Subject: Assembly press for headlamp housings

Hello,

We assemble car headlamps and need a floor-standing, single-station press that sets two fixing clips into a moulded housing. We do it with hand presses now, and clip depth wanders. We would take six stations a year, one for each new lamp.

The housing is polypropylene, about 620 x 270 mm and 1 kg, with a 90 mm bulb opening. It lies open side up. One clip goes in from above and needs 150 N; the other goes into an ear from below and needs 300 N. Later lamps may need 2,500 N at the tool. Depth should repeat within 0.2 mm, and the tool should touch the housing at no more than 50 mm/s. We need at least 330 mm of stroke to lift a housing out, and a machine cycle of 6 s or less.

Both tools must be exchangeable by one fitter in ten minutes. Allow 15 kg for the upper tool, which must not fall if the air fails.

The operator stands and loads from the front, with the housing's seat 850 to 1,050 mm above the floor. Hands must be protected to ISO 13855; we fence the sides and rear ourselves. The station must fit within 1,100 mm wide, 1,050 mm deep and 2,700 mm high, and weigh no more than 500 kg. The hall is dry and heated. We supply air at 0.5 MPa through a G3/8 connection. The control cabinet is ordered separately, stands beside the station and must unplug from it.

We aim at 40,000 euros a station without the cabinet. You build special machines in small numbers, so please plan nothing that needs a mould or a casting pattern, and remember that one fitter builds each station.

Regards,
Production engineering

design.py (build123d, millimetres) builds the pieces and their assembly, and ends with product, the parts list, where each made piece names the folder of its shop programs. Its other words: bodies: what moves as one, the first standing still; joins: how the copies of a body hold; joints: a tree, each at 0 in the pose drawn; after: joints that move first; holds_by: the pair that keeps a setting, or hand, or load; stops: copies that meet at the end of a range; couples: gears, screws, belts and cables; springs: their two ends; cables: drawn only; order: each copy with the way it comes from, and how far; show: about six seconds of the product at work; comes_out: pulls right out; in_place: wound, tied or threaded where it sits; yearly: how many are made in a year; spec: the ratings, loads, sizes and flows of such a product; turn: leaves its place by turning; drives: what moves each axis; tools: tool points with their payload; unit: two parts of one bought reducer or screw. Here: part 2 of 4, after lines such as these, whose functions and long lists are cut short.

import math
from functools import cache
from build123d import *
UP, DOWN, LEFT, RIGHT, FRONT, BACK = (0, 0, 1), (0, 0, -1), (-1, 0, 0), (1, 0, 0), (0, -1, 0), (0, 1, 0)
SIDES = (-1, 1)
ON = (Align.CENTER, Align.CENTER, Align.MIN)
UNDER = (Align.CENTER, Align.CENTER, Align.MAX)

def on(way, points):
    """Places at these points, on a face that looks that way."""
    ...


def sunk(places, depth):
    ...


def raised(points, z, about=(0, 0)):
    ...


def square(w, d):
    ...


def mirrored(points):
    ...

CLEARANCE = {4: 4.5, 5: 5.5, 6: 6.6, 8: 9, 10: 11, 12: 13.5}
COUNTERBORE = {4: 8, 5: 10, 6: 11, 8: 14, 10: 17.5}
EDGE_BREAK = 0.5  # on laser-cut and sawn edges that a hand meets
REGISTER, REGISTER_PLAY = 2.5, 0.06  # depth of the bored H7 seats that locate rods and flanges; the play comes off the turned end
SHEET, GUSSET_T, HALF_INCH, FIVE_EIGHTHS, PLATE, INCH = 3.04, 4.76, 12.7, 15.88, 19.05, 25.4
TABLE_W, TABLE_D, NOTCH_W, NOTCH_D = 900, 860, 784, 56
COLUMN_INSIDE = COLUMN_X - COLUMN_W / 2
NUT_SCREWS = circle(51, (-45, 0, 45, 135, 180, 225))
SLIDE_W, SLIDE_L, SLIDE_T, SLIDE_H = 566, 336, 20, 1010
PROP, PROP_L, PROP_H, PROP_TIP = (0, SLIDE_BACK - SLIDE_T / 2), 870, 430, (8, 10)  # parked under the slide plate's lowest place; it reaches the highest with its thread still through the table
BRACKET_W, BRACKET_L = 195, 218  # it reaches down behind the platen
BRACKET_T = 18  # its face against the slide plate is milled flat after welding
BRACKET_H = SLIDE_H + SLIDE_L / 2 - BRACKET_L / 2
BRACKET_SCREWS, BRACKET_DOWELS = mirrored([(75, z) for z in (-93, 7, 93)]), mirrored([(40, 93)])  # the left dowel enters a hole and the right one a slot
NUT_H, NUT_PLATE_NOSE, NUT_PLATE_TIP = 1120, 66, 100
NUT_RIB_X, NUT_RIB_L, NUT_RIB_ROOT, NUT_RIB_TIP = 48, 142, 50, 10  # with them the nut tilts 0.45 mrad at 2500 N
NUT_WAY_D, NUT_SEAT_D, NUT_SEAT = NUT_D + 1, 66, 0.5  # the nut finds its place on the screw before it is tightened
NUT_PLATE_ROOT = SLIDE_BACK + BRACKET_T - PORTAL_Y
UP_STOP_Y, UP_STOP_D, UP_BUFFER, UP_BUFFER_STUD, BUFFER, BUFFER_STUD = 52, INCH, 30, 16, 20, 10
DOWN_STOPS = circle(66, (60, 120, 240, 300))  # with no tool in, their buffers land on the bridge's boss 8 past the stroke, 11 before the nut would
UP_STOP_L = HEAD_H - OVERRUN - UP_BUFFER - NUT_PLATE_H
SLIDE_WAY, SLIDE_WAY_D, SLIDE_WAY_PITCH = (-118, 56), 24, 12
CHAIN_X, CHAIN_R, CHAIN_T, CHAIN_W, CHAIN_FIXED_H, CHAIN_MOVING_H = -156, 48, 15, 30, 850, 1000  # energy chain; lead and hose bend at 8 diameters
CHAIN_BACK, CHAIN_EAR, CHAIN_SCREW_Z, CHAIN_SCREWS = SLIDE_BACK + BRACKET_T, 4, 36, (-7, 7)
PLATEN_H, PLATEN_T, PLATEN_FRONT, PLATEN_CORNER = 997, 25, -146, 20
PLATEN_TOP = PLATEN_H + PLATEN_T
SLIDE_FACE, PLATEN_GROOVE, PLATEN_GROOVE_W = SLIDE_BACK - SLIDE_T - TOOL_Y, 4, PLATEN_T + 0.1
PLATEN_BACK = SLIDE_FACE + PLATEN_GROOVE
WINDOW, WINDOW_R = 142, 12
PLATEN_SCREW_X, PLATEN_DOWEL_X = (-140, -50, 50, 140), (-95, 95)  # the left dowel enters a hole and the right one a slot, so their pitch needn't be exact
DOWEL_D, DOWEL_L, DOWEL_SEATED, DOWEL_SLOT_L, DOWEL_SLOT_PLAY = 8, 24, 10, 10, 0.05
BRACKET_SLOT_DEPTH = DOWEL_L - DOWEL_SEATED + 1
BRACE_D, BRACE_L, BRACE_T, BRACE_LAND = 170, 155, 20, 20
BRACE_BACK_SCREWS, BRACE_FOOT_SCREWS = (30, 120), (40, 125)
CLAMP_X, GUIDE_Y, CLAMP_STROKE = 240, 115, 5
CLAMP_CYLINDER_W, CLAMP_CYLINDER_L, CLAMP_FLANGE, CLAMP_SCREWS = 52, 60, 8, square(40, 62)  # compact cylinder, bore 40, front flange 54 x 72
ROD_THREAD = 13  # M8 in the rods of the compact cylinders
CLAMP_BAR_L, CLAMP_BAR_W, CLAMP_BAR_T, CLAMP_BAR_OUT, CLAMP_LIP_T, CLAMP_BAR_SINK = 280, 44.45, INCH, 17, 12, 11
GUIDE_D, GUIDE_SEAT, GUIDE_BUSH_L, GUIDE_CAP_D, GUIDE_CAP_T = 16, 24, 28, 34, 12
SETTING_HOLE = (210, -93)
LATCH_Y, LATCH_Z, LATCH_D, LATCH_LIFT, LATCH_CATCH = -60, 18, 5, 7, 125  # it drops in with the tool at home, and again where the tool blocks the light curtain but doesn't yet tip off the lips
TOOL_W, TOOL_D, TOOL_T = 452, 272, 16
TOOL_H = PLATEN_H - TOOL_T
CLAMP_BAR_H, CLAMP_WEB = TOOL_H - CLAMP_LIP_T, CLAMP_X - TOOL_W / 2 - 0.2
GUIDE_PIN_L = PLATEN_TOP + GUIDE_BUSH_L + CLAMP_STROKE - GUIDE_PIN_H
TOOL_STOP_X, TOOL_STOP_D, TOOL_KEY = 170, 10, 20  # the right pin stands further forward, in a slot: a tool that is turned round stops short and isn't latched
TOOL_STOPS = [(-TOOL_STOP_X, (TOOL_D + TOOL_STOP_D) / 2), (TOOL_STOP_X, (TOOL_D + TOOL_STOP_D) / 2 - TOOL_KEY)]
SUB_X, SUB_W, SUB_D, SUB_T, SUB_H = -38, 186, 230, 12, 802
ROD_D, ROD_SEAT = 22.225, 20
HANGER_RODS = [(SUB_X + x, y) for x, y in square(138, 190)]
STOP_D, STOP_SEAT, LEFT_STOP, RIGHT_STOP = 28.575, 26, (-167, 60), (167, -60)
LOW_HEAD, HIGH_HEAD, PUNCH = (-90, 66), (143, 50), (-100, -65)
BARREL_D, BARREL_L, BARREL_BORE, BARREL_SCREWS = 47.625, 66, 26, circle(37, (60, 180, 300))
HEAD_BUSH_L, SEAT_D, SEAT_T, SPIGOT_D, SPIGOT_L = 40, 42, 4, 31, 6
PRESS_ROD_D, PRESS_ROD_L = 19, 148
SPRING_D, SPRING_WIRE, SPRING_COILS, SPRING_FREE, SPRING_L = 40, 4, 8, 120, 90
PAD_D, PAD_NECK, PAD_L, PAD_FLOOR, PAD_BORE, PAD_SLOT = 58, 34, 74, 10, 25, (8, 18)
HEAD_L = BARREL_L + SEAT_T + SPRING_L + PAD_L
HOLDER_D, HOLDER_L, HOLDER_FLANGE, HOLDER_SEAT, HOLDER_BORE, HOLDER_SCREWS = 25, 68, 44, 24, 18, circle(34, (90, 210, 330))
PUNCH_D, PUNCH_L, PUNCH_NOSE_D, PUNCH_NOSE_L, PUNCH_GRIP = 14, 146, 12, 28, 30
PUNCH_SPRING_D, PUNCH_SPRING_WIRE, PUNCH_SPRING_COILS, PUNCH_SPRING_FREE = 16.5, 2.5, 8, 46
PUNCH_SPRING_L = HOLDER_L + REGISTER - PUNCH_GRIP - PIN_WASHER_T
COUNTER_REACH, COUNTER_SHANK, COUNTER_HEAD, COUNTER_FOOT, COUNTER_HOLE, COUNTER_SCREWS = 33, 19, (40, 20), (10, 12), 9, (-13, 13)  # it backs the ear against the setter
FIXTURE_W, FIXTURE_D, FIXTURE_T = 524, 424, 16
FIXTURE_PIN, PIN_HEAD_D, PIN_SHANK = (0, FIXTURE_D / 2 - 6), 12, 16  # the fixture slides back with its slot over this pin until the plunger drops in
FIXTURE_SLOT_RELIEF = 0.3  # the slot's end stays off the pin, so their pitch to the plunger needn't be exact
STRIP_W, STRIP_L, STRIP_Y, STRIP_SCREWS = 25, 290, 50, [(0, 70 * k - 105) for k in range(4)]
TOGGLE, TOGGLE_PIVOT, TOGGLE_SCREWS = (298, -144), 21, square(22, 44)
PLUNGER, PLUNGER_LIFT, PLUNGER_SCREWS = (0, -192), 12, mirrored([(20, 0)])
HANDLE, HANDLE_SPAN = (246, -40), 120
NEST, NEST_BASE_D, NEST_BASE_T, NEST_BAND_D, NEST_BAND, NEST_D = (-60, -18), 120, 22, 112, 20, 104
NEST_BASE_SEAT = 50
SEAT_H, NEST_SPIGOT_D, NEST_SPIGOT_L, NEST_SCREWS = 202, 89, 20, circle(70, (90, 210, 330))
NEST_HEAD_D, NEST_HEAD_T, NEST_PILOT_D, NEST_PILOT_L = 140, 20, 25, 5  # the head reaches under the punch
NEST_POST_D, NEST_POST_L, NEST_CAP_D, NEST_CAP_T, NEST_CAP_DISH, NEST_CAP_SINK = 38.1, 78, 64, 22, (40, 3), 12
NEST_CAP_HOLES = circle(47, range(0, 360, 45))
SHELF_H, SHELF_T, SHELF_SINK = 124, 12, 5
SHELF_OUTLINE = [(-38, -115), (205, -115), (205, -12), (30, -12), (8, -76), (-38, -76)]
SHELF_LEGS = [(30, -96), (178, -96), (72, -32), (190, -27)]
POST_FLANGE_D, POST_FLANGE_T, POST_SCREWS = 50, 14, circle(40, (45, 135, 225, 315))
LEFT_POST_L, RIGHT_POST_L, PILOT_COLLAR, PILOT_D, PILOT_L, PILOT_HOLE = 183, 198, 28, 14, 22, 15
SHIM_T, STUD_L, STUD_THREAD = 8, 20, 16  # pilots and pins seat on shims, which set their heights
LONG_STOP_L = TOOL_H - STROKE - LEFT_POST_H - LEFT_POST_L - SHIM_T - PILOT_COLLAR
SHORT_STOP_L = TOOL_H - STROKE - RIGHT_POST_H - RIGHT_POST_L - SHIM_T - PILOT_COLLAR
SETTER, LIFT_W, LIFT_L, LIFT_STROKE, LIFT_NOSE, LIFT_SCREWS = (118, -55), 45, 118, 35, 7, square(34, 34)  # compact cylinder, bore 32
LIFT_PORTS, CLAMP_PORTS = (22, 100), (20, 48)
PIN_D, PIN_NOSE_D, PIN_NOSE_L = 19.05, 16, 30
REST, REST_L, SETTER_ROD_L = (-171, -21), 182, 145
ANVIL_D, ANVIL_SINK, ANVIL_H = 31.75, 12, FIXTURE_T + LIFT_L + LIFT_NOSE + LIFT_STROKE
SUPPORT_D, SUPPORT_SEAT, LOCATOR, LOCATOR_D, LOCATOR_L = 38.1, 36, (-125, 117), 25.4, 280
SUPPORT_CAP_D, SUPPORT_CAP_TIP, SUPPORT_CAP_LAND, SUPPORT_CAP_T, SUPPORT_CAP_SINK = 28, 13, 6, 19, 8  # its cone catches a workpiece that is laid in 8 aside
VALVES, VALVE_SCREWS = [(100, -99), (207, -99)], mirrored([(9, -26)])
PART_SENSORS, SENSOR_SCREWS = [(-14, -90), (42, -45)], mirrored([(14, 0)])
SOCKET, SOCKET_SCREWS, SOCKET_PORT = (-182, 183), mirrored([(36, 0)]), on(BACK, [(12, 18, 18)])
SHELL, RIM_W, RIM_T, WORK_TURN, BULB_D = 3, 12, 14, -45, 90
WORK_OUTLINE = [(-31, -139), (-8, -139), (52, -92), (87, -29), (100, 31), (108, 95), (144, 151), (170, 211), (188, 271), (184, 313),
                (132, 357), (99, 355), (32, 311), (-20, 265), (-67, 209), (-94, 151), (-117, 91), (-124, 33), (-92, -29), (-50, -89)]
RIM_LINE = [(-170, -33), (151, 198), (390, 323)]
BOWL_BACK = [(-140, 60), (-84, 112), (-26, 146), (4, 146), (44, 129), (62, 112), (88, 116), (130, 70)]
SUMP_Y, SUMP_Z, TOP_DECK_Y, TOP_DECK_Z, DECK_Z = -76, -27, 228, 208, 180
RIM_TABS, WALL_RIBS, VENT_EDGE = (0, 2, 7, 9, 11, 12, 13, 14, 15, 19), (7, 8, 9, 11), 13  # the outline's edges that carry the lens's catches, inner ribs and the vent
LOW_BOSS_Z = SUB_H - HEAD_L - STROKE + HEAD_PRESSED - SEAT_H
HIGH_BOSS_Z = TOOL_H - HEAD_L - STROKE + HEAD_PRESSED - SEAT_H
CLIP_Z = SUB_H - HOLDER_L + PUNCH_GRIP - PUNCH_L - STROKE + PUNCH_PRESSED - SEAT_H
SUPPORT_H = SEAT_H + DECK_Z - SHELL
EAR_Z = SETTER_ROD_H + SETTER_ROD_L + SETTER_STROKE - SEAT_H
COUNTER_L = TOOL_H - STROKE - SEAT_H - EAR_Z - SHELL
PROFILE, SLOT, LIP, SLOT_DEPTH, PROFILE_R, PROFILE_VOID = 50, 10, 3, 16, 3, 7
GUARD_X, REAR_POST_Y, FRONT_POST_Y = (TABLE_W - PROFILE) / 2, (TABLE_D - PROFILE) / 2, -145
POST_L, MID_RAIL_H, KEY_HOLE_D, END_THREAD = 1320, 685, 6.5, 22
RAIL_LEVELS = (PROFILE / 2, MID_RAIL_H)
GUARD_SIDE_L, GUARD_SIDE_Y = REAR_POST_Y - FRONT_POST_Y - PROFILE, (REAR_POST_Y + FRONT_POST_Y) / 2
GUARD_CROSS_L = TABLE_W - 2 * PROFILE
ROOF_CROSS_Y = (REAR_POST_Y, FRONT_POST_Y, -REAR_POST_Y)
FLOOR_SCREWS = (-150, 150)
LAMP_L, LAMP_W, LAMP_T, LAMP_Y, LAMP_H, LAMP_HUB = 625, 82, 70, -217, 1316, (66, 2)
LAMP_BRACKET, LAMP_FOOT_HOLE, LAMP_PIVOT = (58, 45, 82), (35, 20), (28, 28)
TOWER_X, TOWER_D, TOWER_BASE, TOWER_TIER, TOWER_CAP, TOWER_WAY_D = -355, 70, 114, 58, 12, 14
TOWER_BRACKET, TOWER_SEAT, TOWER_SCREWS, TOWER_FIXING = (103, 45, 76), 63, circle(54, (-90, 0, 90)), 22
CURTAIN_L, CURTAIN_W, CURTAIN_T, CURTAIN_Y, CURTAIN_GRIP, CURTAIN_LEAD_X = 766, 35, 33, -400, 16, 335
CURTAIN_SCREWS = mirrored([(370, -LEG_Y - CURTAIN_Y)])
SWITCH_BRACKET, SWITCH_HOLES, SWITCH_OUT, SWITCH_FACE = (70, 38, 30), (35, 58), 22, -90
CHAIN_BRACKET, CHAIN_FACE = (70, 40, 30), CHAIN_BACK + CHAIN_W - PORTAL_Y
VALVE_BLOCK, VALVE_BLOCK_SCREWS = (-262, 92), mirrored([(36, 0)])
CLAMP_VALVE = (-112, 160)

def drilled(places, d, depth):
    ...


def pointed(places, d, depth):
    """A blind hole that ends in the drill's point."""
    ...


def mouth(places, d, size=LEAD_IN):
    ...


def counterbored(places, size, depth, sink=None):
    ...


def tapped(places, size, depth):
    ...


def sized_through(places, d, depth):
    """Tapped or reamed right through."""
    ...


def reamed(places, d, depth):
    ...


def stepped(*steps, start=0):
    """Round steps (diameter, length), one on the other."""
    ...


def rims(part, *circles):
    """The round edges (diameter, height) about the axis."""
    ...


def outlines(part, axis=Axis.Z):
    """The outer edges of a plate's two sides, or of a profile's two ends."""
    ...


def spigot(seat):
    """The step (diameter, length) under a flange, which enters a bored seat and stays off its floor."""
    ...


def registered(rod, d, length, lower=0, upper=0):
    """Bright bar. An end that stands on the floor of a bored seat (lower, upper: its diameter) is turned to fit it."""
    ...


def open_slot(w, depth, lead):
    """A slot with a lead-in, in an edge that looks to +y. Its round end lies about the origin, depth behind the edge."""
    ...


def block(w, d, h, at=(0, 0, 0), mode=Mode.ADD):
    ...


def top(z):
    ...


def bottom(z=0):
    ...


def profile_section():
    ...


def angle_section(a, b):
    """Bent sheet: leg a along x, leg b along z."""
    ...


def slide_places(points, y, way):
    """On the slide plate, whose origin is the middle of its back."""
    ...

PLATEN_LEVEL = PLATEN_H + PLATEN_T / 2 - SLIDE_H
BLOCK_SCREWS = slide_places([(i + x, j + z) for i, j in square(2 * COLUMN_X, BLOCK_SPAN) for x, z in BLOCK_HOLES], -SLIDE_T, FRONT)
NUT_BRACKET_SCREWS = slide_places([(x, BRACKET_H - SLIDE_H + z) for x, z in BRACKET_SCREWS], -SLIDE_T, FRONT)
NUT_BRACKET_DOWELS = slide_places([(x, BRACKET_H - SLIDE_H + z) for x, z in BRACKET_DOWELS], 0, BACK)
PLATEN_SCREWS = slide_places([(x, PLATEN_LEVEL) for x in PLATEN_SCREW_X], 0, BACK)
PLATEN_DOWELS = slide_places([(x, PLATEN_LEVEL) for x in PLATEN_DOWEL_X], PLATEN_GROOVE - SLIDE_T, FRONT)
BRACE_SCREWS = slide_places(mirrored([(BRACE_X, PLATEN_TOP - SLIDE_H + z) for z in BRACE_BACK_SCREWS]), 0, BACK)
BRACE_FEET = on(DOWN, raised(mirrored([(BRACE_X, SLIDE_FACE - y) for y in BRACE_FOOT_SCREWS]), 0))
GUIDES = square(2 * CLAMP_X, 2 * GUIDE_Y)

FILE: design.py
def make_slide_plate():
    with BuildPart() as plate:
        with BuildSketch(Plane.XZ):
            RectangleRounded(SLIDE_W, SLIDE_L, 2)
            with Locations(SLIDE_WAY):
                Circle(SLIDE_WAY_D / 2, mode=Mode.SUBTRACT)
        extrude(amount=SLIDE_T)
        with Locations((0, -SLIDE_T, PLATEN_LEVEL)):
            Box(SLIDE_W, 2 * PLATEN_GROOVE, PLATEN_GROOVE_W, mode=Mode.SUBTRACT)
        counterbored(BLOCK_SCREWS + NUT_BRACKET_SCREWS + PLATEN_SCREWS, 10, SLIDE_T)
        counterbored(BRACE_SCREWS, 8, SLIDE_T)
        drilled(on(DOWN, [(PROP[0], -SLIDE_T / 2, -SLIDE_L / 2)]), PROP_TIP[0] + 1, PROP_TIP[1] + 2)
        reamed(NUT_BRACKET_DOWELS + PLATEN_DOWELS[:1], DOWEL_D, DOWEL_SEATED + 1)
        with BuildSketch(Plane(PLATEN_DOWELS[1].position, RIGHT, FRONT)):
            SlotOverall(DOWEL_SLOT_L, DOWEL_D + DOWEL_SLOT_PLAY)
        extrude(amount=-DOWEL_SEATED - 1, mode=Mode.SUBTRACT)
    return plate.part


def make_nut_bracket():
    dowels = slide_places(BRACKET_DOWELS, 0, FRONT)
    with BuildPart() as plate:
        with BuildSketch(Plane.XZ):
            RectangleRounded(BRACKET_W, BRACKET_L, 3)
        extrude(amount=-BRACKET_T)
        sized_through(slide_places(BRACKET_SCREWS, 0, FRONT), 10, BRACKET_T)
        sized_through(dowels[:1], DOWEL_D, BRACKET_T)
        with BuildSketch(Plane(dowels[1].position, RIGHT, FRONT)):
            SlotOverall(DOWEL_SLOT_L, DOWEL_D + DOWEL_SLOT_PLAY)
        extrude(amount=-BRACKET_SLOT_DEPTH, mode=Mode.SUBTRACT)
        tapped(slide_places([(CHAIN_X + 2 * CHAIN_R + x, CHAIN_MOVING_H + CHAIN_SCREW_Z - BRACKET_H) for x in CHAIN_SCREWS], BRACKET_T, BACK), 4, 8)
    return plate.part


def make_nut_plate():
    root = BRACKET_W / 2 - 8
    with BuildPart() as plate:
        with BuildSketch() as plan:
            Polygon((-root, NUT_PLATE_ROOT), (root, NUT_PLATE_ROOT), (NUT_PLATE_TIP / 2, NUT_PLATE_NOSE), (-NUT_PLATE_TIP / 2, NUT_PLATE_NOSE), align=None)
            fillet(plan.vertices().group_by(Axis.Y)[-1], 35)
            Circle(NUT_WAY_D / 2, mode=Mode.SUBTRACT)
        extrude(amount=-PLATE)
        drilled(top(0), NUT_SEAT_D, NUT_SEAT)
        mouth(top(-NUT_SEAT), NUT_WAY_D, 0.5)
        sized_through(on(UP, raised(NUT_SCREWS, -NUT_SEAT)), 6, PLATE)
        drilled(on(UP, [(0, UP_STOP_Y, 0)]), CLEARANCE[8], PLATE)
        tapped(on(DOWN, raised(DOWN_STOPS, -PLATE)), 6, BUFFER_STUD + 2)
    return plate.part


def make_nut_rib():
    with BuildPart() as rib:
        with BuildSketch():
            Polygon((0, 0), (NUT_RIB_L, 0), (NUT_RIB_L, NUT_RIB_TIP), (NUT_RIB_TIP, NUT_RIB_ROOT), (0, NUT_RIB_ROOT), align=None)
        extrude(amount=HALF_INCH / 2, both=True)
    return rib.part


def make_rod(d, length, lower, upper, seats=()):
    """A length of bright bar, tapped at its ends."""
    with BuildPart() as rod:
        registered(rod, d, length, *seats)
        if lower:
            tapped(bottom(), lower, 2.5 * lower)
        if upper:
            tapped(top(length), upper, 2.5 * upper)
    return rod.part


def make_up_stop():
    return make_rod(UP_STOP_D, UP_STOP_L, 8, 8)


def make_buffer(size, thread, stud):
    """It is as high as it is wide."""
    with BuildPart() as buffer:
        stepped((thread, stud), (size, size), start=-stud)
        fillet(rims(buffer, (size, size)), 3)
    return buffer.part


def make_platen():
    with BuildPart() as platen:
        with BuildSketch() as plan:
            with Locations((0, (PLATEN_FRONT + PLATEN_BACK) / 2)):
                Rectangle(SLIDE_W, PLATEN_BACK - PLATEN_FRONT)
            chamfer(plan.vertices().group_by(Axis.Y)[0], PLATEN_CORNER)
            RectangleRounded(WINDOW, WINDOW, WINDOW_R, mode=Mode.SUBTRACT)
        extrude(amount=PLATEN_T)
        drilled(on(UP, raised(GUIDES, PLATEN_T)), GUIDE_SEAT, PLATEN_T)
        mouth(on(UP, raised(GUIDES, PLATEN_T)), GUIDE_SEAT)
        drilled(on(UP, raised(mirrored([(CLAMP_X, 0)]), PLATEN_T)), 18, PLATEN_T)
        drilled(on(UP, raised([SETTING_HOLE], PLATEN_T)), 13, PLATEN_T)
        for side in SIDES:
            tapped(on(UP, raised(CLAMP_SCREWS, PLATEN_T, (side * CLAMP_X, 0))), 5, 12)
        tapped(on(UP, raised(VALVE_BLOCK_SCREWS, PLATEN_T, CLAMP_VALVE)), 5, 12)
        counterbored(BRACE_FEET, 8, PLATEN_T)
        reamed(on(DOWN, raised(TOOL_STOPS, 0)), TOOL_STOP_D, 15)
        tapped(on(BACK, [(x, PLATEN_BACK, PLATEN_T / 2) for x in PLATEN_SCREW_X]), 10, 25)
        reamed(on(BACK, [(x, PLATEN_BACK, PLATEN_T / 2) for x in PLATEN_DOWEL_X]), DOWEL_D, DOWEL_L - DOWEL_SEATED + 1)
    return platen.part


def make_platen_brace():
    with BuildPart() as brace:
        with BuildSketch(Plane.YZ):
            Polygon((0, 0), (0, BRACE_L), (-BRACE_LAND, BRACE_L), (-BRACE_D, BRACE_LAND), (-BRACE_D, 0), align=None)
        extrude(amount=BRACE_T / 2, both=True)
        tapped(on(BACK, [(0, 0, z) for z in BRACE_BACK_SCREWS]), 8, 17)
        tapped(on(DOWN, [(0, -y, 0) for y in BRACE_FOOT_SCREWS]), 8, 17)
    return brace.part


LATCH_HOLE = on(RIGHT, [(CLAMP_BAR_OUT, LATCH_Y, LATCH_Z)])[0]


def make_clamp_bar():
    """Its lip points to -x, under the tool plate."""
    with BuildPart() as bar:
        block(CLAMP_BAR_W, CLAMP_BAR_L, CLAMP_BAR_T, (CLAMP_BAR_OUT - CLAMP_BAR_W / 2, 0, 0))
        block(CLAMP_BAR_W, CLAMP_BAR_L, CLAMP_BAR_T, (-CLAMP_WEB - CLAMP_BAR_W / 2, 0, CLAMP_LIP_T), Mode.SUBTRACT)
        guides = on(UP, [(0, side * GUIDE_Y, CLAMP_BAR_T) for side in SIDES])
        drilled(guides, GUIDE_D, REGISTER)  # the guide pins stand in them, and so set the width between the bars
        sized_through(sunk(guides, REGISTER), 8, CLAMP_BAR_T)
        counterbored(bottom(), 8, CLAMP_BAR_T, CLAMP_BAR_SINK)
        sized_through([LATCH_HOLE], 10, CLAMP_BAR_OUT + CLAMP_WEB)
    return bar.part


LATCH_THREAD, LATCH_BODY_L = 30, 30


def make_latch_body():
    with BuildPart() as body:
        stepped((10, LATCH_THREAD), (11, LATCH_BODY_L), start=-LATCH_THREAD)
        with BuildSketch():
            RegularPolygon(6, 6, major_radius=False)
        extrude(amount=6)
        chamfer(rims(body, (10, -LATCH_THREAD)), 0.6)
        drilled(top(LATCH_BODY_L), LATCH_D + 0.04, LATCH_BODY_L + LATCH_THREAD)
        drilled(top(LATCH_LIFT - 10), 7.5, LATCH_LIFT + 4)
    return body.part


def make_latch_pin():
    d, tip = LATCH_D - 0.02, -LATCH_THREAD - LATCH_LIFT + 0.5
    with BuildPart() as pin:
        stepped((d, -14 - tip), (7.4, 4), (d, LATCH_BODY_L + 10), (12, 6), (21, 12), start=tip)
        chamfer(rims(pin, (d, tip)), 0.5)
        fillet(rims(pin, (21, LATCH_BODY_L + 18)), 4)
    return pin.part


def make_guide_bush():
    seat, length = GUIDE_SEAT + 0.04, PLATEN_T - 1
    with BuildPart() as bush:
        stepped((seat, length), (38, 8), (28, GUIDE_BUSH_L - 8), start=-length)
        drilled(top(GUIDE_BUSH_L), GUIDE_D, GUIDE_BUSH_L + length)
        chamfer(rims(bush, (seat, -length), (38, 8), (28, GUIDE_BUSH_L), (GUIDE_D, GUIDE_BUSH_L)), 0.8)
    return bush.part


def make_guide_pin():
    d, length = GUIDE_D - 0.06, GUIDE_PIN_L + GUIDE_CAP_T
    with BuildPart() as pin:
        stepped((d, GUIDE_PIN_L), (GUIDE_CAP_D, GUIDE_CAP_T))
        chamfer(rims(pin, (d, 0)), 0.8)
        chamfer(rims(pin, (GUIDE_CAP_D, length)), 3)
        counterbored(top(length), 8, length)
    return pin.part


def make_clamp_cylinder():
    with BuildPart() as cylinder:
        block(54, 72, CLAMP_FLANGE)
        with BuildSketch() as barrel:
            Rectangle(CLAMP_CYLINDER_W, CLAMP_CYLINDER_W)
            chamfer(barrel.vertices(), 7)
            with Locations(*square(CLAMP_CYLINDER_W - 3, 20)):
                Rectangle(3, 4, mode=Mode.SUBTRACT)  # grooves for the reed switches
        extrude(amount=CLAMP_CYLINDER_L)
        stepped((46, 1), start=CLAMP_CYLINDER_L)
        drilled(on(UP, raised(CLAMP_SCREWS, CLAMP_FLANGE)), CLEARANCE[5], CLAMP_FLANGE)
        drilled(bottom(), 16.06, 25)
        drilled(top(47), 40, 25)
        drilled(on(BACK, [(0, CLAMP_CYLINDER_W / 2, z) for z in CLAMP_PORTS]), 5, 5)
    return cylinder.part


def make_clamp_piston():
    reach = PLATEN_TOP - CLAMP_BAR_H - CLAMP_BAR_T
    with BuildPart() as piston:
        stepped((16, reach + 22 + CLAMP_STROKE + 2), (39.94, 15), start=-reach)
        drilled(bottom(-reach), 8, ROD_THREAD)
    return piston.part


# ================================================================ Upper tool
def tool_slots():
    """For the key pin in the rear edge, and for the latch in the right edge."""
    notch = Rot(0, 0, -90) * open_slot(LATCH_D + 0.3, LATCH_LIFT - 2, 0.5)
    return [Pos(*TOOL_STOPS[1]) * open_slot(TOOL_STOP_D + 0.05, TOOL_KEY - TOOL_STOP_D / 2, 2),
            *(Pos(TOOL_W / 2 - LATCH_LIFT + 2, LATCH_Y + y) * notch for y in (0, LATCH_CATCH))]


COUNTER = Pos(*SETTER) * Rot(0, 0, WORK_TURN)
COUNTER_FIXINGS = [tuple((COUNTER * Pos(x - COUNTER_REACH, 0)).position)[:2] for x in COUNTER_SCREWS]


def make_tool_plate():
    with BuildPart() as plate:
        with BuildSketch() as plan:
            Rectangle(TOOL_W, TOOL_D)
            chamfer(plan.vertices(), 5)
            add(tool_slots(), mode=Mode.SUBTRACT)
        extrude(amount=TOOL_T)
        counterbored(on(UP, raised(HANGER_RODS + [LEFT_STOP, RIGHT_STOP], TOOL_T)), 8, TOOL_T)
        drilled(on(DOWN, raised(HANGER_RODS, 0)), ROD_SEAT, REGISTER)
        drilled(on(DOWN, raised([LEFT_STOP, RIGHT_STOP], 0)), STOP_SEAT, REGISTER)
        counterbored(on(UP, raised(BARREL_SCREWS, TOOL_T, HIGH_HEAD)), 5, TOOL_T)
        counterbored(on(UP, raised(COUNTER_FIXINGS, TOOL_T)), 6, TOOL_T)
        drilled(on(UP, raised([SETTING_HOLE], TOOL_T)), 13, TOOL_T)
    return plate.part


def make_counter_holder():
    """It hangs from the tool plate, with its origin on the setter's axis. At full stroke its foot lies on the ear, round the clip's barb."""
    (head_w, head_t), (toe, foot_t) = COUNTER_HEAD, COUNTER_FOOT
    with BuildPart() as holder:
        with BuildSketch(Plane.XZ):
            with Locations((-COUNTER_REACH, 0)):
                Rectangle(head_w, head_t, align=(Align.CENTER, Align.MAX))
                Rectangle(COUNTER_SHANK, COUNTER_L, align=(Align.CENTER, Align.MAX))
            with Locations((-COUNTER_REACH, -COUNTER_L)):
                Rectangle(COUNTER_REACH + toe, foot_t, align=Align.MIN)
        extrude(amount=FIVE_EIGHTHS / 2, both=True)
        drilled(bottom(-COUNTER_L), COUNTER_HOLE, foot_t)
        tapped(on(UP, [(x - COUNTER_REACH, 0, 0) for x in COUNTER_SCREWS]), 6, 13)
    return holder.part


def make_hanger_rod():
    return make_rod(ROD_D, TOOL_H - SUB_H - SUB_T + 2 * REGISTER, 8, 8, (ROD_SEAT, ROD_SEAT))


def make_sub_plate():
    with BuildPart() as plate:
        with BuildSketch():
            with Locations((SUB_X, 0)):
                RectangleRounded(SUB_W, SUB_D, 14)
        extrude(amount=SUB_T)
        drilled(on(UP, raised(HANGER_RODS, SUB_T)), CLEARANCE[8], SUB_T)
        drilled(on(UP, raised(HANGER_RODS, SUB_T)), ROD_SEAT, REGISTER)
        drilled(on(DOWN, raised([PUNCH], 0)), HOLDER_SEAT, REGISTER)
        counterbored(on(UP, raised(BARREL_SCREWS, SUB_T, LOW_HEAD) + raised(HOLDER_SCREWS, SUB_T, PUNCH)), 5, SUB_T)
    return plate.part


def stop_rod(length):
    with BuildPart() as rod:
        registered(rod, STOP_D, length + REGISTER, upper=STOP_SEAT)
        pointed(bottom(), PILOT_HOLE, PILOT_L + 3)
        mouth(bottom(), PILOT_HOLE, 1)
        tapped(top(length + REGISTER), 8, 20)
    return rod.part


def make_long_stop_rod():
    return stop_rod(LONG_STOP_L)


def make_short_stop_rod():
    return stop_rod(SHORT_STOP_L)


def make_head_barrel():
    with BuildPart() as barrel:
        stepped((BARREL_D, BARREL_L))
        drilled(top(BARREL_L), BARREL_BORE, BARREL_L)
        chamfer(barrel.edges().filter_by(GeomType.CIRCLE), 0.5)
        tapped(on(UP, raised(BARREL_SCREWS, BARREL_L)), 5, 16)
    return barrel.part


def make_head_bush():
    seat, low = BARREL_BORE + 0.04, -SEAT_T - SPIGOT_L
    with BuildPart() as bush:
        stepped((SPIGOT_D, SPIGOT_L), (SEAT_D, SEAT_T), (seat, HEAD_BUSH_L), start=low)
        drilled(top(HEAD_BUSH_L), PRESS_ROD_D, HEAD_BUSH_L - low)
        chamfer(rims(bush, (SPIGOT_D, low), (seat, HEAD_BUSH_L), (PRESS_ROD_D, low)), 0.8)
    return bush.part


def make_press_rod():
    return make_rod(PRESS_ROD_D - 0.05, PRESS_ROD_L, 8, 8)


def make_head_spring():
    with BuildPart() as spring:
        stepped((SPRING_D, SPRING_L))
        drilled(top(SPRING_L), SPRING_D - 2 * SPRING_WIRE, SPRING_L)
    return spring.part


PRESS_ROD_Z = HEAD_L - BARREL_L + HEAD_BUSH_L - PRESS_ROD_L  # the rod's lower end above the pad's face


def make_press_pad():
    length = PAD_L + SPIGOT_L
    with BuildPart() as pad:
        stepped((PAD_D, PAD_L - PAD_NECK), (SEAT_D, PAD_NECK), (SPIGOT_D, SPIGOT_L))
        chamfer(rims(pad, (PAD_D, 0), (PAD_D, PAD_L - PAD_NECK)), 4)
        drilled(top(length), PRESS_ROD_D, length - PRESS_ROD_Z)
        chamfer(rims(pad, (SPIGOT_D, length), (PRESS_ROD_D, length)), 0.8)
        drilled(bottom(), CLEARANCE[8], PRESS_ROD_Z)
        drilled(bottom(), PAD_BORE, PRESS_ROD_Z - PAD_FLOOR)
        with PolarLocations(0, 2, angular_range=180):
            Box(PAD_D + 2, *PAD_SLOT, align=ON, mode=Mode.SUBTRACT)
    return pad.part


def make_punch_holder():
    """The punch slides in its lower bore; the washer on the punch rests on the step, under the spring."""
    pilot, rise = spigot(HOLDER_SEAT)
    length = HOLDER_L + rise
    with BuildPart() as holder:
        stepped((HOLDER_D, HOLDER_L - 10), (HOLDER_FLANGE, 10), (pilot, rise))
        drilled(bottom(), PUNCH_D, length)  # H7
        drilled(top(length), HOLDER_BORE, length - PUNCH_GRIP)
        chamfer(rims(holder, (HOLDER_D, 0), (PUNCH_D, 0), (HOLDER_FLANGE, HOLDER_L), (pilot, length)), 0.5)
        sized_through(on(UP, raised(HOLDER_SCREWS, HOLDER_L)), 5, 10)
    return holder.part


def make_punch():
    d = PUNCH_D - 0.04
    with BuildPart() as punch:
        stepped((PUNCH_NOSE_D, PUNCH_NOSE_L), (d, PUNCH_L - PUNCH_NOSE_L))
        chamfer(rims(punch, (PUNCH_NOSE_D, 0), (d, PUNCH_L)), 0.8)
        tapped(top(PUNCH_L), 6, 12)
    return punch.part


def make_punch_spring():
    with BuildPart() as spring:
        stepped((PUNCH_SPRING_D, PUNCH_SPRING_L))
        drilled(top(PUNCH_SPRING_L), PUNCH_SPRING_D - 2 * PUNCH_SPRING_WIRE, PUNCH_SPRING_L)
    return spring.part


# ================================================================ Lower fixture
HANDLE_FEET = mirrored([(HANDLE[0], HANDLE[1] + side * HANDLE_SPAN / 2) for side in SIDES])
FIXTURE_M8 = on(DOWN, raised(SHELF_LEGS + HANDLE_FEET + [HIGH_HEAD, LOCATOR], 0))
FIXTURE_NEST = on(DOWN, raised(NEST_SCREWS, 0, NEST))
FIXTURE_M6 = on(DOWN, raised(LIFT_SCREWS, 0, LOW_HEAD))
FIXTURE_M4 = on(UP, [p for valve in VALVES for p in raised(VALVE_SCREWS, FIXTURE_T, valve)]
                + raised(SOCKET_SCREWS, FIXTURE_T, SOCKET) + raised(PLUNGER_SCREWS, FIXTURE_T, PLUNGER))


def fixture_slot():
    end = FIXTURE_PIN[1] - FIXTURE_SLOT_RELIEF
    return Pos(FIXTURE_PIN[0], end) * open_slot(PIN_HEAD_D + 0.05, FIXTURE_D / 2 - end, 2)


def make_fixture_plate():
    with BuildPart() as plate:
        with BuildSketch() as plan:
            Rectangle(FIXTURE_W, FIXTURE_D)
            chamfer(plan.vertices(), 10)
            add(fixture_slot(), mode=Mode.SUBTRACT)
        extrude(amount=FIXTURE_T)
        counterbored(FIXTURE_M8 + FIXTURE_NEST, 8, FIXTURE_T)
        counterbored(FIXTURE_M6, 6, FIXTURE_T)
        for seat, points in ((ROD_SEAT, SHELF_LEGS), (STOP_SEAT, [LEFT_STOP]), (SUPPORT_SEAT, [HIGH_HEAD]), (NEST_BASE_SEAT, [NEST])):
            drilled(on(UP, raised(points, FIXTURE_T)), seat, REGISTER)
        sized_through(FIXTURE_M4 + on(UP, raised(POST_SCREWS, FIXTURE_T, LEFT_STOP)), 4, FIXTURE_T)
        sized_through(on(UP, raised([REST], FIXTURE_T)), 8, FIXTURE_T)
        sized_through(on(UP, raised([PLUNGER], FIXTURE_T)), 10, FIXTURE_T)  # 10 H7
    return plate.part


def make_locating_pin(diamond=False):
    """The diamond pin is relieved along x, the line of the pair, so their pitch needn't be exact."""
    head = PIN_HEAD_D - 0.03
    with BuildPart() as pin:
        stepped((9.99, PIN_SHANK), (head, 8), start=-PIN_SHANK)
        chamfer(rims(pin, (9.99, -PIN_SHANK), (head, 8)), 0.8)
        drilled(bottom(-PIN_SHANK), 6, 12)
        if diamond:
            with BuildSketch():
                Rectangle(20, 20)
                Polygon((5, 0), (0, 9), (-5, 0), (0, -9), align=None, mode=Mode.SUBTRACT)
            extrude(amount=8, mode=Mode.SUBTRACT)
    return pin.part


def make_guide_strip():
    with BuildPart() as strip:
        with BuildSketch() as plan:
            Rectangle(STRIP_W, STRIP_L)
            chamfer(plan.vertices(), 4)
        extrude(amount=FIVE_EIGHTHS)
        counterbored(on(UP, raised(STRIP_SCREWS, FIVE_EIGHTHS)), 6, FIVE_EIGHTHS)
    return strip.part


def make_nest_base():
    pilot, drop = spigot(NEST_BASE_SEAT)
    with BuildPart() as base:
        stepped((pilot, drop), (NEST_BASE_D, NEST_BASE_T), start=-drop)
        drilled(top(NEST_BASE_T), NEST_BAND_D, 2)
        drilled(top(NEST_BASE_T), 40, NEST_BASE_T + drop)
        chamfer(rims(base, (NEST_BASE_D, 0), (NEST_BASE_D, NEST_BASE_T)), 1)
        chamfer(rims(base, (pilot, -drop)), 0.5)
        drilled(on(DOWN, raised(NEST_SCREWS, 0)), CLEARANCE[8], NEST_BASE_T)
    return base.part


NEST_H = FIXTURE_T + NEST_BASE_T - 2


def make_nest():
    band, pilot, shoulder = NEST_BAND_D - 0.2, NEST_PILOT_D - 0.15, SEAT_H - NEST_HEAD_T - NEST_H
    length = shoulder + NEST_PILOT_L
    with BuildPart() as nest:
        stepped((band, NEST_BAND), (NEST_D, shoulder - NEST_BAND), (pilot, NEST_PILOT_L))
        chamfer(rims(nest, (band, 0), (band, NEST_BAND), (pilot, length)), 0.8)
        tapped(top(length), 8, 22)
        tapped(on(DOWN, raised(NEST_SCREWS, 0)), 8, 22)
    return nest.part


def make_nest_head():
    length = NEST_HEAD_T + NEST_SPIGOT_L
    with BuildPart() as head:
        stepped((NEST_HEAD_D, NEST_HEAD_T), (NEST_SPIGOT_D, NEST_SPIGOT_L))
        chamfer(rims(head, (NEST_SPIGOT_D, length)), 12)
        chamfer(rims(head, (NEST_HEAD_D, 0), (NEST_HEAD_D, NEST_HEAD_T)), 1)
        drilled(bottom(), CLEARANCE[8], length)
        drilled(bottom(), NEST_PILOT_D, NEST_PILOT_L + 1)
    return head.part


def make_nest_post():
    with BuildPart() as post:
        stepped((NEST_POST_D, NEST_POST_L))
        chamfer(rims(post, (NEST_POST_D, 0), (NEST_POST_D, NEST_POST_L)), 0.8)
        drilled(top(NEST_POST_L), CLEARANCE[8], NEST_POST_L)
    return post.part


def make_nest_cap():
    with BuildPart() as cap:
        stepped((NEST_CAP_D, NEST_CAP_T))
        chamfer(rims(cap, (NEST_CAP_D, NEST_CAP_T)), 5)
        drilled(top(NEST_CAP_T), *NEST_CAP_DISH)
        counterbored(top(NEST_CAP_T), 8, NEST_CAP_T, NEST_CAP_SINK)
        pointed(on(UP, raised(NEST_CAP_HOLES, NEST_CAP_T)), 4, 6)
    return cap.part


def make_rear_support():
    return make_rod(SUPPORT_D, SUPPORT_H - FIXTURE_T + REGISTER, 8, 5, (SUPPORT_SEAT, 0))


def make_support_cap():
    """It enters the workpiece's deck and keeps it from turning on the nest; its nose stays inside the bore of the press pad."""
    with BuildPart() as cap:
        stepped((SUPPORT_CAP_D, SUPPORT_CAP_LAND))
        with Locations((0, 0, SUPPORT_CAP_LAND)):
            Cone(SUPPORT_CAP_D / 2, SUPPORT_CAP_TIP / 2, SUPPORT_CAP_T - SUPPORT_CAP_LAND, align=ON)
        counterbored(top(SUPPORT_CAP_T), 5, SUPPORT_CAP_T, SUPPORT_CAP_SINK)
    return cap.part


def make_side_locator():
    return make_rod(LOCATOR_D, LOCATOR_L, 8, 0)

def make_anvil():
    length = SEAT_H - ANVIL_H
    with BuildPart() as anvil:
        stepped((ANVIL_D, length))
        chamfer(rims(anvil, (ANVIL_D, 0), (ANVIL_D, length)), 1)
        counterbored(top(length), 8, length, ANVIL_SINK)
    return anvil.part


def make_shelf():
    with BuildPart() as shelf:
        with BuildSketch() as plan:
            Polygon(*SHELF_OUTLINE, align=None)
            fillet(plan.vertices(), 12)
        extrude(amount=-SHELF_T)
        counterbored(on(UP, raised(SHELF_LEGS, 0)), 8, SHELF_T, SHELF_SINK)
        drilled(on(DOWN, raised(SHELF_LEGS, -SHELF_T)), ROD_SEAT, REGISTER)
        drilled(on(UP, raised([RIGHT_STOP], 0)), STOP_SEAT, REGISTER)
        drilled(on(UP, raised(LIFT_SCREWS, 0, SETTER)), CLEARANCE[6], SHELF_T)
        sized_through(on(UP, raised(POST_SCREWS, 0, RIGHT_STOP) + [p for at in PART_SENSORS for p in raised(SENSOR_SCREWS, 0, at)]), 4, SHELF_T)
    return shelf.part


def make_shelf_leg():
    return make_rod(ROD_D, SHELF_H - SHELF_T - FIXTURE_T + 2 * REGISTER, 8, 8, (ROD_SEAT, ROD_SEAT))


def make_post_flange():
    pilot, drop = spigot(STOP_SEAT)
    with BuildPart() as flange:
        stepped((pilot, drop), (POST_FLANGE_D, POST_FLANGE_T), start=-drop)
        drilled(top(POST_FLANGE_T), STOP_SEAT, REGISTER)
        chamfer(rims(flange, (pilot, -drop), (POST_FLANGE_D, 0), (POST_FLANGE_D, POST_FLANGE_T), (STOP_SEAT, POST_FLANGE_T)), 0.5)
        counterbored(bottom(-drop), 8, POST_FLANGE_T + drop)
        drilled(on(UP, raised(POST_SCREWS, POST_FLANGE_T)), CLEARANCE[4], POST_FLANGE_T)
    return flange.part


def make_left_stop_post():
    return make_rod(STOP_D, LEFT_POST_L, 8, 8, (STOP_SEAT, 0))


def make_right_stop_post():
    return make_rod(STOP_D, RIGHT_POST_L, 8, 8, (STOP_SEAT, 0))


def make_shim():
    with BuildPart() as shim:
        stepped((STOP_D, SHIM_T))
        chamfer(rims(shim, (STOP_D, 0), (STOP_D, SHIM_T)), 0.5)
        drilled(top(SHIM_T), CLEARANCE[8], SHIM_T)
    return shim.part


TOMMY_D, TOMMY_Z, CLIP_POCKET = 5, 14, (8, 4)


def tommy_hole(d):
    return on(RIGHT, [(d / 2, 0, TOMMY_Z)])


def make_pilot():
    with BuildPart() as pilot:
        stepped((8, STUD_L), (STOP_D, PILOT_COLLAR), (PILOT_D, PILOT_L), start=-STUD_L)
        chamfer(rims(pilot, (8, -STUD_L), (STOP_D, 0), (STOP_D, PILOT_COLLAR), (PILOT_D, PILOT_COLLAR)), 0.8)
        chamfer(rims(pilot, (PILOT_D, PILOT_COLLAR + PILOT_L)), 4)
        drilled(tommy_hole(STOP_D), TOMMY_D, STOP_D)
    return pilot.part


def threaded_pin(length, pocket=None):
    with BuildPart() as pin:
        stepped((8, STUD_L), (PIN_D, length - PIN_NOSE_L), (PIN_NOSE_D, PIN_NOSE_L), start=-STUD_L)
        chamfer(rims(pin, (8, -STUD_L), (PIN_D, 0), (PIN_D, length - PIN_NOSE_L)), 0.8)
        chamfer(rims(pin, (PIN_NOSE_D, length)), 2)
        drilled(tommy_hole(PIN_D), TOMMY_D, PIN_D)
        if pocket:
            pointed(top(length), *pocket)
    return pin.part


def make_rest_pin():
    return threaded_pin(REST_L)


def make_setter_rod():
    """It carries a clip in its nose and pushes it into the workpiece's ear, against the counter-holder: 400 N, or 3 MPa on the ear."""
    return threaded_pin(SETTER_ROD_L, CLIP_POCKET)


def make_lift_cylinder():
    with BuildPart() as cylinder:
        with BuildSketch() as barrel:
            Rectangle(LIFT_W, LIFT_W)
            chamfer(barrel.vertices(), 2)
            with Locations(*[(x, -LIFT_W / 2 + 2) for x in (-7, 7)], *square(LIFT_W - 4, 14)):
                Rectangle(4, 4, mode=Mode.SUBTRACT)  # grooves for the reed switches
        extrude(amount=LIFT_L)
        drilled(top(LIFT_L), 16.06, 60)
        drilled(top(20 + 14 + LIFT_STROKE), 32, 14 + LIFT_STROKE)
        drilled(on(DOWN, raised(LIFT_SCREWS, 0)), 6, 16)
        drilled(on(BACK, [(0, LIFT_W / 2, z) for z in LIFT_PORTS]), 5, 5)
    return cylinder.part


def make_lift_piston():
    with BuildPart() as piston:
        stepped((31.94, 14), (16, LIFT_L + LIFT_NOSE - 34), start=20)
        drilled(top(LIFT_L + LIFT_NOSE), 8, ROD_THREAD)
    return piston.part


def make_throttle():
    with BuildPart() as throttle:
        stepped((5, 4), (9, 4), (11, 12), (8, 4), start=-4)
    return throttle.part


def make_toggle_base():
    with BuildPart() as base:
        block(36, 58, 4)
        block(24, 24, 26, (0, 0, 4))
        block(24, 16.4, 26, (0, 0, 4), Mode.SUBTRACT)
        with Locations(*on(BACK, [(0, 0, TOGGLE_PIVOT)])):
            Cylinder(3, 28)
        drilled(on(UP, raised(TOGGLE_SCREWS, 4)), CLEARANCE[5], 4)
    return base.part


def make_toggle_arm():
    with BuildPart() as arm:
        with BuildSketch(Plane.XZ):
            Polygon((0, TOGGLE_PIVOT - 3), (54, TOGGLE_PIVOT - 3), (54, 27), (40, 33), (6, 33), (0, TOGGLE_PIVOT + 8), align=None)
            with Locations((0, TOGGLE_PIVOT)):
                Circle(8)
                Circle(3.04, mode=Mode.SUBTRACT)
        extrude(amount=8, both=True)
        with Locations((46, 0, FIXTURE_T)):
            Cylinder(6, 4, align=ON)
    return arm.part


def make_plunger_body():
    with BuildPart() as body:
        with BuildSketch():
            SlotOverall(56, 26)
        extrude(amount=5)
        stepped((22, 32))
        drilled(top(32), 10.04, 32)
        drilled(top(10 + PLUNGER_LIFT), 15, 4 + PLUNGER_LIFT)
        drilled(on(UP, raised(PLUNGER_SCREWS, 5)), CLEARANCE[4], 5)
    return body.part


def make_plunger_pin():
    low = -FIXTURE_T - 10
    with BuildPart() as pin:
        stepped((9.96, 6 - low), (14.9, 4), (9.96, 23), (16, 6), (28, 14), start=low)
        chamfer(rims(pin, (9.96, low)), 1)
        fillet(rims(pin, (28, 53)), 5)
    return pin.part


def make_handle():
    with BuildPart() as handle:
        with BuildSketch(Plane.YZ) as side:
            Polygon((-74, 0), (-48, 0), (-48, 42), (48, 42), (48, 0), (74, 0), (66, 60), (-66, 60), align=None)
            fillet([v for v in side.vertices() if v.Y > 1], 10)
        extrude(amount=10, both=True)
        drilled(on(DOWN, [(0, side * HANDLE_SPAN / 2, 0) for side in SIDES]), 8, 16)
    return handle.part


def make_fixture_valve():
    with BuildPart() as valve:
        block(30, 30, 90)
        block(30, 36, 5, (0, -33, 0))
        block(26, 18, 24, (0, -42, 5))
        with Locations(*on(FRONT, [(0, -51, 17)])):
            Cylinder(8, 5, align=ON)
        drilled(on(UP, raised(VALVE_SCREWS, 5)), CLEARANCE[4], 5)
    return valve.part


def make_part_sensor():
    with BuildPart() as sensor:
        block(38, 14, 5)
        block(18, 14, 30)
        stepped((10, 2), start=30)
        drilled(on(UP, raised(SENSOR_SCREWS, 5)), CLEARANCE[4], 5)
    return sensor.part


def make_fixture_socket():
    with BuildPart() as socket:
        block(84, 36, 5)
        block(58, 36, 40)
        fillet(socket.edges().group_by(Axis.Z)[-1], 4)
        with Locations(*on(RIGHT, [(29, -10, 30)])):  # air fitting
            Cylinder(6, 12, align=ON)
            with Locations((0, 0, 12)):
                Cylinder(8, 10, align=ON)
        drilled(SOCKET_PORT, 12, 10)
        drilled(on(UP, raised(SOCKET_SCREWS, 5)), CLEARANCE[4], 5)
    return socket.part


# ================================================================ Workpiece
def in_work(point):
    """A place on the fixture, as the workpiece measures it."""
    at = (Vector(*point) - Vector(*NEST)).rotate(Axis.Z, -WORK_TURN)
    return at.X, at.Y


def work_plan(grow, zone=None):
    with BuildSketch(mode=Mode.PRIVATE) as plan:
        Polygon(*WORK_OUTLINE, align=None)
        for k, corner in enumerate(WORK_OUTLINE):
            before, after = (Vector(*WORK_OUTLINE[(k + side) % len(WORK_OUTLINE)]) - Vector(*corner) for side in SIDES)
            radius = 0.45 * min(before.length, after.length) * math.tan(math.radians(before.get_angle(after)) / 2)
            fillet(plan.vertices().sort_by_distance((*corner, 0))[0], round(radius))
        if zone:
            Polygon(*zone, align=None, mode=Mode.INTERSECT)
        if grow:
            offset(amount=grow, kind=Kind.INTERSECTION)
    return plan.sketch


def work_edge(k):
    """The middle of an edge of the outline, with y pointing inward."""
    a, b = (Vector(*WORK_OUTLINE[i % len(WORK_OUTLINE)]) for i in (k, k + 1))
    return Plane((a + b) / 2, b - a, UP).location


def over_rim(drop):
    """All that lies above the rim, lowered by drop."""
    with BuildSketch(Plane.YZ, mode=Mode.PRIVATE) as side:
        with BuildLine():
            arc = ThreePointArc(*[(y, z - drop) for y, z in RIM_LINE])
            Polyline(arc @ 1, (RIM_LINE[-1][0], 500), (RIM_LINE[0][0], 500), arc @ 0)
        make_face()
    return side.sketch


def make_lamp_housing():
    floors = [(SUMP_Z, [(-300, -300), (300, -300), (300, SUMP_Y), (-300, SUMP_Y)]),
              (SHELL, [(-300, -300), (300, -300), *BOWL_BACK[::-1]]),
              (DECK_Z, [(-300, -300), (300, -300), (300, TOP_DECK_Y), (-300, TOP_DECK_Y)]),
              (TOP_DECK_Z, None)]
    low, high, punch, ear, rest, locator = map(in_work, (LOW_HEAD, HIGH_HEAD, PUNCH, SETTER, REST, LOCATOR))
    with BuildPart() as housing:
        # rim with its glue groove
        extrude(Pos(0, 0, -60) * work_plan(RIM_W), 420)
        with Locations(*[work_edge(k) * Pos(0, -RIM_W - 1, -60) for k in RIM_TABS]):
            Box(14, 6, 420, align=ON)
        with BuildPart(mode=Mode.INTERSECT):
            extrude(over_rim(RIM_T), 300, both=True)
        with BuildPart(mode=Mode.SUBTRACT):
            extrude(Pos(0, 0, -60) * (work_plan(RIM_W - SHELL) - work_plan(SHELL)), 420)
            extrude(over_rim(RIM_T - SHELL), 300, both=True, mode=Mode.INTERSECT)
        # stepped bowl
        for z, zone in floors:
            extrude(Pos(0, 0, z - SHELL) * work_plan(SHELL, zone), 400 - z)
        for z, zone in floors:
            extrude(Pos(0, 0, z) * work_plan(0, zone), 400 - z, mode=Mode.SUBTRACT)
        for x, y in BOWL_BACK[1:-1]:
            block(3, 16, DECK_Z - 6, (x, y - 7, 1))
        block(110, 3, 12, (95, TOP_DECK_Y + 22, TOP_DECK_Z))
        block(16, 16, 130, (24, 132, 1))
        with Locations(*[work_edge(k) * Pos(0, 2, TOP_DECK_Z - 1) for k in WALL_RIBS]):
            Box(3, 6, 120, align=ON)
        with Locations(Pos(140, 300, TOP_DECK_Z) * Rot(0, 0, -50)):
            Box(48, 3, 6, align=ON)
        for x in (130, 142):
            block(3, 8, TOP_DECK_Z - DECK_Z, (x, TOP_DECK_Y - 3, DECK_Z))
        extrude(over_rim(0), 300, both=True, mode=Mode.SUBTRACT)
        # bulb opening, bosses and adjuster tower
        stepped((BULB_D + 8, 12), start=SHELL)
        drilled(top(20), BULB_D, 20)
        with Locations((*low, SHELL)):
            Cylinder(18, LOW_BOSS_Z - SHELL, align=ON)
        with Locations((*punch, SHELL)):
            Cylinder(11, CLIP_Z - 2 * SHELL, align=ON)
            Cylinder(9, CLIP_Z - SHELL, align=ON)  # the head of the clip
        drilled(on(UP, [(*punch, CLIP_Z)]), 5, 17)
        with Locations((*high, DECK_Z)):
            Cylinder(SUPPORT_D / 2, HIGH_BOSS_Z - DECK_Z, align=ON)
        drilled(on(UP, [(*high, HIGH_BOSS_Z)]), SUPPORT_CAP_D + 1, HIGH_BOSS_Z - DECK_Z + SHELL)
        for x, y, z, d, h in ((36, 190, DECK_Z, 46, 10), (-32, 205, DECK_Z, 30, 10), (22, 246, TOP_DECK_Z, 24, 20), (-42, 126, SHELL, 22, 56)):
            with Locations((x, y, z)):
                Cylinder(d / 2, h, align=ON)
            drilled(on(UP, [(x, y, z + h)]), d - 8, h + SHELL)
        vent = within(work_edge(VENT_EDGE), on(BACK, [(0, 10, TOP_DECK_Z + 14)]))
        with Locations(*vent):
            Cylinder(11, 11, align=UNDER)
        drilled(vent, 14, 10 + SHELL + 1)
        with Locations(Pos(74, 283, TOP_DECK_Z) * Rot(0, 0, 30)):
            Box(46, 46, 70, align=ON)
            for w, d in ((54, 3), (3, 54)):
                Box(w, d, 64, align=ON)
            with Locations((0, 0, 55)):
                Box(38, 38, 15, align=ON, mode=Mode.SUBTRACT)
        # mounting lugs
        block(SHELL, 26, EAR_Z + SHELL - 160, (ear[0] - 17, ear[1] + 27, 160))
        block(32, 54, SHELL, (ear[0] - 2.5, ear[1] + 13, EAR_Z))
        block(SHELL, 54, 16, (ear[0] - 17, ear[1] + 13, EAR_Z - 16))
        with BuildSketch(Plane.XZ.offset(-ear[1] - 30)):
            Polygon((ear[0] - 17, EAR_Z), (ear[0] + 12, EAR_Z), (ear[0] - 17, EAR_Z - 29), align=None)
        extrude(amount=SHELL)
        drilled(on(UP, [(*ear, EAR_Z + SHELL)]), 7, SHELL)
        block(28, 20, SHELL, (rest[0] + 6, rest[1], FIXTURE_T + SHIM_T + REST_L - SEAT_H))
        block(42, 30, SHELL, (locator[0] - 2, locator[1], FIXTURE_T + LOCATOR_L - SEAT_H))
        with BuildSketch(Plane.XZ.offset(-222)):
            Polygon((176, 232), (190, 226), (206, 190), (206, 140), (190, 140), (190, 184), (176, 200), align=None)
        extrude(amount=14)
        with BuildSketch(Plane.XZ.offset(96)):
            Polygon((52, 12), (64, 12), (64, -160), (54, -176), (44, -160), (38, -28), (52, -28), align=None)
        extrude(amount=8)
    return housing.part


# ================================================================ Guard
SIDE_KEY_HOLES = on(FRONT, [(0, -PROFILE / 2, h) for h in RAIL_LEVELS])
CROSS_KEY_HOLES = on(LEFT, [(-PROFILE / 2, 0, h) for h in RAIL_LEVELS])
ROOF_KEY_HOLES = on(UP, [(0, y, PROFILE / 2) for y in (REAR_POST_Y, FRONT_POST_Y)]) + on(LEFT, [(-PROFILE / 2, y, 0) for y in ROOF_CROSS_Y])
FLOOR_HOLES, SPACER_HOLES = (on(way, [(0, y, way[2] * PROFILE / 2) for y in FLOOR_SCREWS]) for way in (UP, DOWN))


def end_threads(places):
    drilled(places, 8, END_THREAD)


def make_front_post():
    with BuildPart() as post:
        extrude(profile_section(), POST_L)
        end_threads(top(POST_L))
        drilled(SIDE_KEY_HOLES, KEY_HOLE_D, PROFILE)
    return post.part


def make_rear_post():
    with BuildPart() as post:
        extrude(profile_section(), POST_L)
        end_threads(top(POST_L))
        drilled(SIDE_KEY_HOLES + CROSS_KEY_HOLES, KEY_HOLE_D, PROFILE)
    return post.part


def side_ends(length):
    return on(FRONT, [(0, -length / 2, 0)]) + on(BACK, [(0, length / 2, 0)])


def cross_ends(length):
    return on(LEFT, [(-length / 2, 0, 0)]) + on(RIGHT, [(length / 2, 0, 0)])


def make_middle_guard_rail():
    with BuildPart() as rail:
        extrude(Plane.XZ * profile_section(), GUARD_SIDE_L / 2, both=True)
        end_threads(side_ends(GUARD_SIDE_L))
    return rail.part


def make_bottom_guard_rail():
    with BuildPart() as rail:
        extrude(Plane.XZ * profile_section(), GUARD_SIDE_L / 2, both=True)
        end_threads(side_ends(GUARD_SIDE_L))
        drilled(FLOOR_HOLES, CLEARANCE[8], PROFILE)
        drilled(FLOOR_HOLES + SPACER_HOLES, COUNTERBORE[8], 2 * LIP)
    return rail.part


def make_cross_guard_rail():
    with BuildPart() as rail:
        extrude(Plane.YZ * profile_section(), GUARD_CROSS_L / 2, both=True)
        end_threads(cross_ends(GUARD_CROSS_L))
    return rail.part


def make_roof_rail():
    with BuildPart() as rail:
        extrude(Plane.XZ * profile_section(), TABLE_D / 2, both=True)
        chamfer(outlines(rail, Axis.Y), EDGE_BREAK)
        drilled(ROOF_KEY_HOLES, KEY_HOLE_D, PROFILE)
        end_threads(side_ends(TABLE_D)[:1])  # for the front screen
    return rail.part


def make_slot_nut():
    """Slot 10; its origin lies in the profile's face, its slot runs along x."""
    with BuildPart() as nut:
        block(20, 18, 5, (0, 0, -LIP - 5))
        block(20, SLOT - 0.3, LIP - 0.4, (0, 0, -LIP))
        drilled(top(0), 6, SLOT)
    return nut.part


def make_tower_bracket():
    a, b, width = TOWER_BRACKET
    with BuildPart() as bracket:
        extrude(angle_section(a, b), width / 2, both=True)
        drilled(on(DOWN, raised(TOWER_SCREWS, 0, (TOWER_SEAT, 0))), CLEARANCE[4], SHEET)
        drilled(on(DOWN, [(TOWER_SEAT, 0, 0)]), TOWER_WAY_D, SHEET)
        drilled(on(LEFT, [(0, side * TOWER_FIXING, SHEET + PROFILE / 2) for side in SIDES]), CLEARANCE[6], SHEET)
    return bracket.part


def make_lamp_bracket():
    a, b, width = LAMP_BRACKET
    with BuildPart() as bracket:
        extrude(angle_section(a, b), width / 2, both=True)
        drilled(on(DOWN, [(LAMP_FOOT_HOLE[0], side * LAMP_FOOT_HOLE[1], 0) for side in SIDES]), CLEARANCE[6], SHEET)
        drilled(on(LEFT, [(0, side * LAMP_PIVOT[0], LAMP_PIVOT[1]) for side in SIDES]), CLEARANCE[6], SHEET)
    return bracket.part


CHAIN_BRACKET_HOLES = on(LEFT, [(0, 0, COLUMN_INSIDE + CHAIN_X + x) for x in CHAIN_SCREWS])


def make_chain_bracket():
    a, b, width = CHAIN_BRACKET
    with BuildPart() as bracket:
        extrude(angle_section(a, b), width / 2, both=True)
        drilled(on(DOWN, [(x, 0, 0) for x in SWITCH_HOLES]), CLEARANCE[5], SHEET)
        drilled(CHAIN_BRACKET_HOLES, 4, SHEET)
    return bracket.part


def make_switch_bracket():
    a, b, width = SWITCH_BRACKET
    with BuildPart() as bracket:
        extrude(angle_section(a, b), width / 2, both=True)
        drilled(on(DOWN, [(x, 0, 0) for x in SWITCH_HOLES]), CLEARANCE[5], SHEET)
        drilled(on(LEFT, [(0, 0, SWITCH_OUT)]), 12.5, SHEET)
    return bracket.part


LAMP_BRACKET_Y = FRONT_POST_Y - LAMP_FOOT_HOLE[1]
LAMP_ENDS = [Pos(0, LAMP_BRACKET_Y - LAMP_PIVOT[0] - LAMP_Y, POST_L - LAMP_PIVOT[1] - LAMP_H) * end for end in cross_ends(LAMP_L)]


def make_work_light():
    with BuildPart() as lamp:
        block(LAMP_L - 2 * LAMP_HUB[1], LAMP_W, LAMP_T, (0, 0, -LAMP_T))
        chamfer(lamp.edges().filter_by(Axis.X).group_by(Axis.Z)[0], 4)
        with Locations(*[Pos(0, 0, -LAMP_T / 2) * end for end in cross_ends(LAMP_L)]):
            Cylinder(LAMP_HUB[0] / 2, LAMP_HUB[1], align=UNDER)
        block(LAMP_L - 30, LAMP_W - 36, 2, (0, 0, -LAMP_T), Mode.SUBTRACT)
        drilled(LAMP_ENDS, 6, 16)
    return lamp.part


def make_tower_base():
    with BuildPart() as base:
        stepped((TOWER_D, 8), (40, 8), (28, 52))
        with BuildSketch(Plane.XZ, mode=Mode.PRIVATE) as ribs:
            Polygon((-30, 8), (30, 8), (13, 34), (-13, 34), align=None)
        for turn in (45, 135):
            extrude(Rot(0, 0, turn) * ribs.sketch, 1.5, both=True)
        with Locations((0, 0, 68)):
            Cone(18, TOWER_D / 2, 14, align=ON)
        stepped((TOWER_D, TOWER_BASE - 82), start=82)
        drilled(top(TOWER_BASE), TOWER_D - 8, 24)
        drilled(bottom(), 18, 95)
        drilled(on(DOWN, raised(TOWER_SCREWS, 0)), 4, 8)
    return base.part


def make_tower_tier():
    with BuildPart() as tier:
        stepped((TOWER_D - 8.1, 6), (TOWER_D, TOWER_TIER), start=-6)
        chamfer(rims(tier, (TOWER_D, TOWER_TIER)), 1)
        drilled(top(TOWER_TIER), TOWER_D - 8, TOWER_TIER - 3)
    return tier.part


def make_tower_cap():
    with BuildPart() as cap:
        stepped((TOWER_D - 8.1, 6), (TOWER_D, TOWER_CAP), start=-6)
        chamfer(rims(cap, (TOWER_D, TOWER_CAP)), 6)
    return cap.part


def make_light_curtain():
    with BuildPart() as bar:
        block(CURTAIN_L, CURTAIN_W, CURTAIN_T)
        chamfer(bar.edges().filter_by(Axis.X), 3)
        block(CURTAIN_L - 48, 14, 2, (0, 0, CURTAIN_T - 2), Mode.SUBTRACT)
        counterbored(on(UP, raised(CURTAIN_SCREWS, CURTAIN_T)), 6, CURTAIN_T, CURTAIN_T - CURTAIN_GRIP)
    return bar.part


def make_curtain_window():
    with BuildPart() as window:
        block(CURTAIN_L - 48, 14, 2, (0, 0, CURTAIN_T - 2))
    return window.part
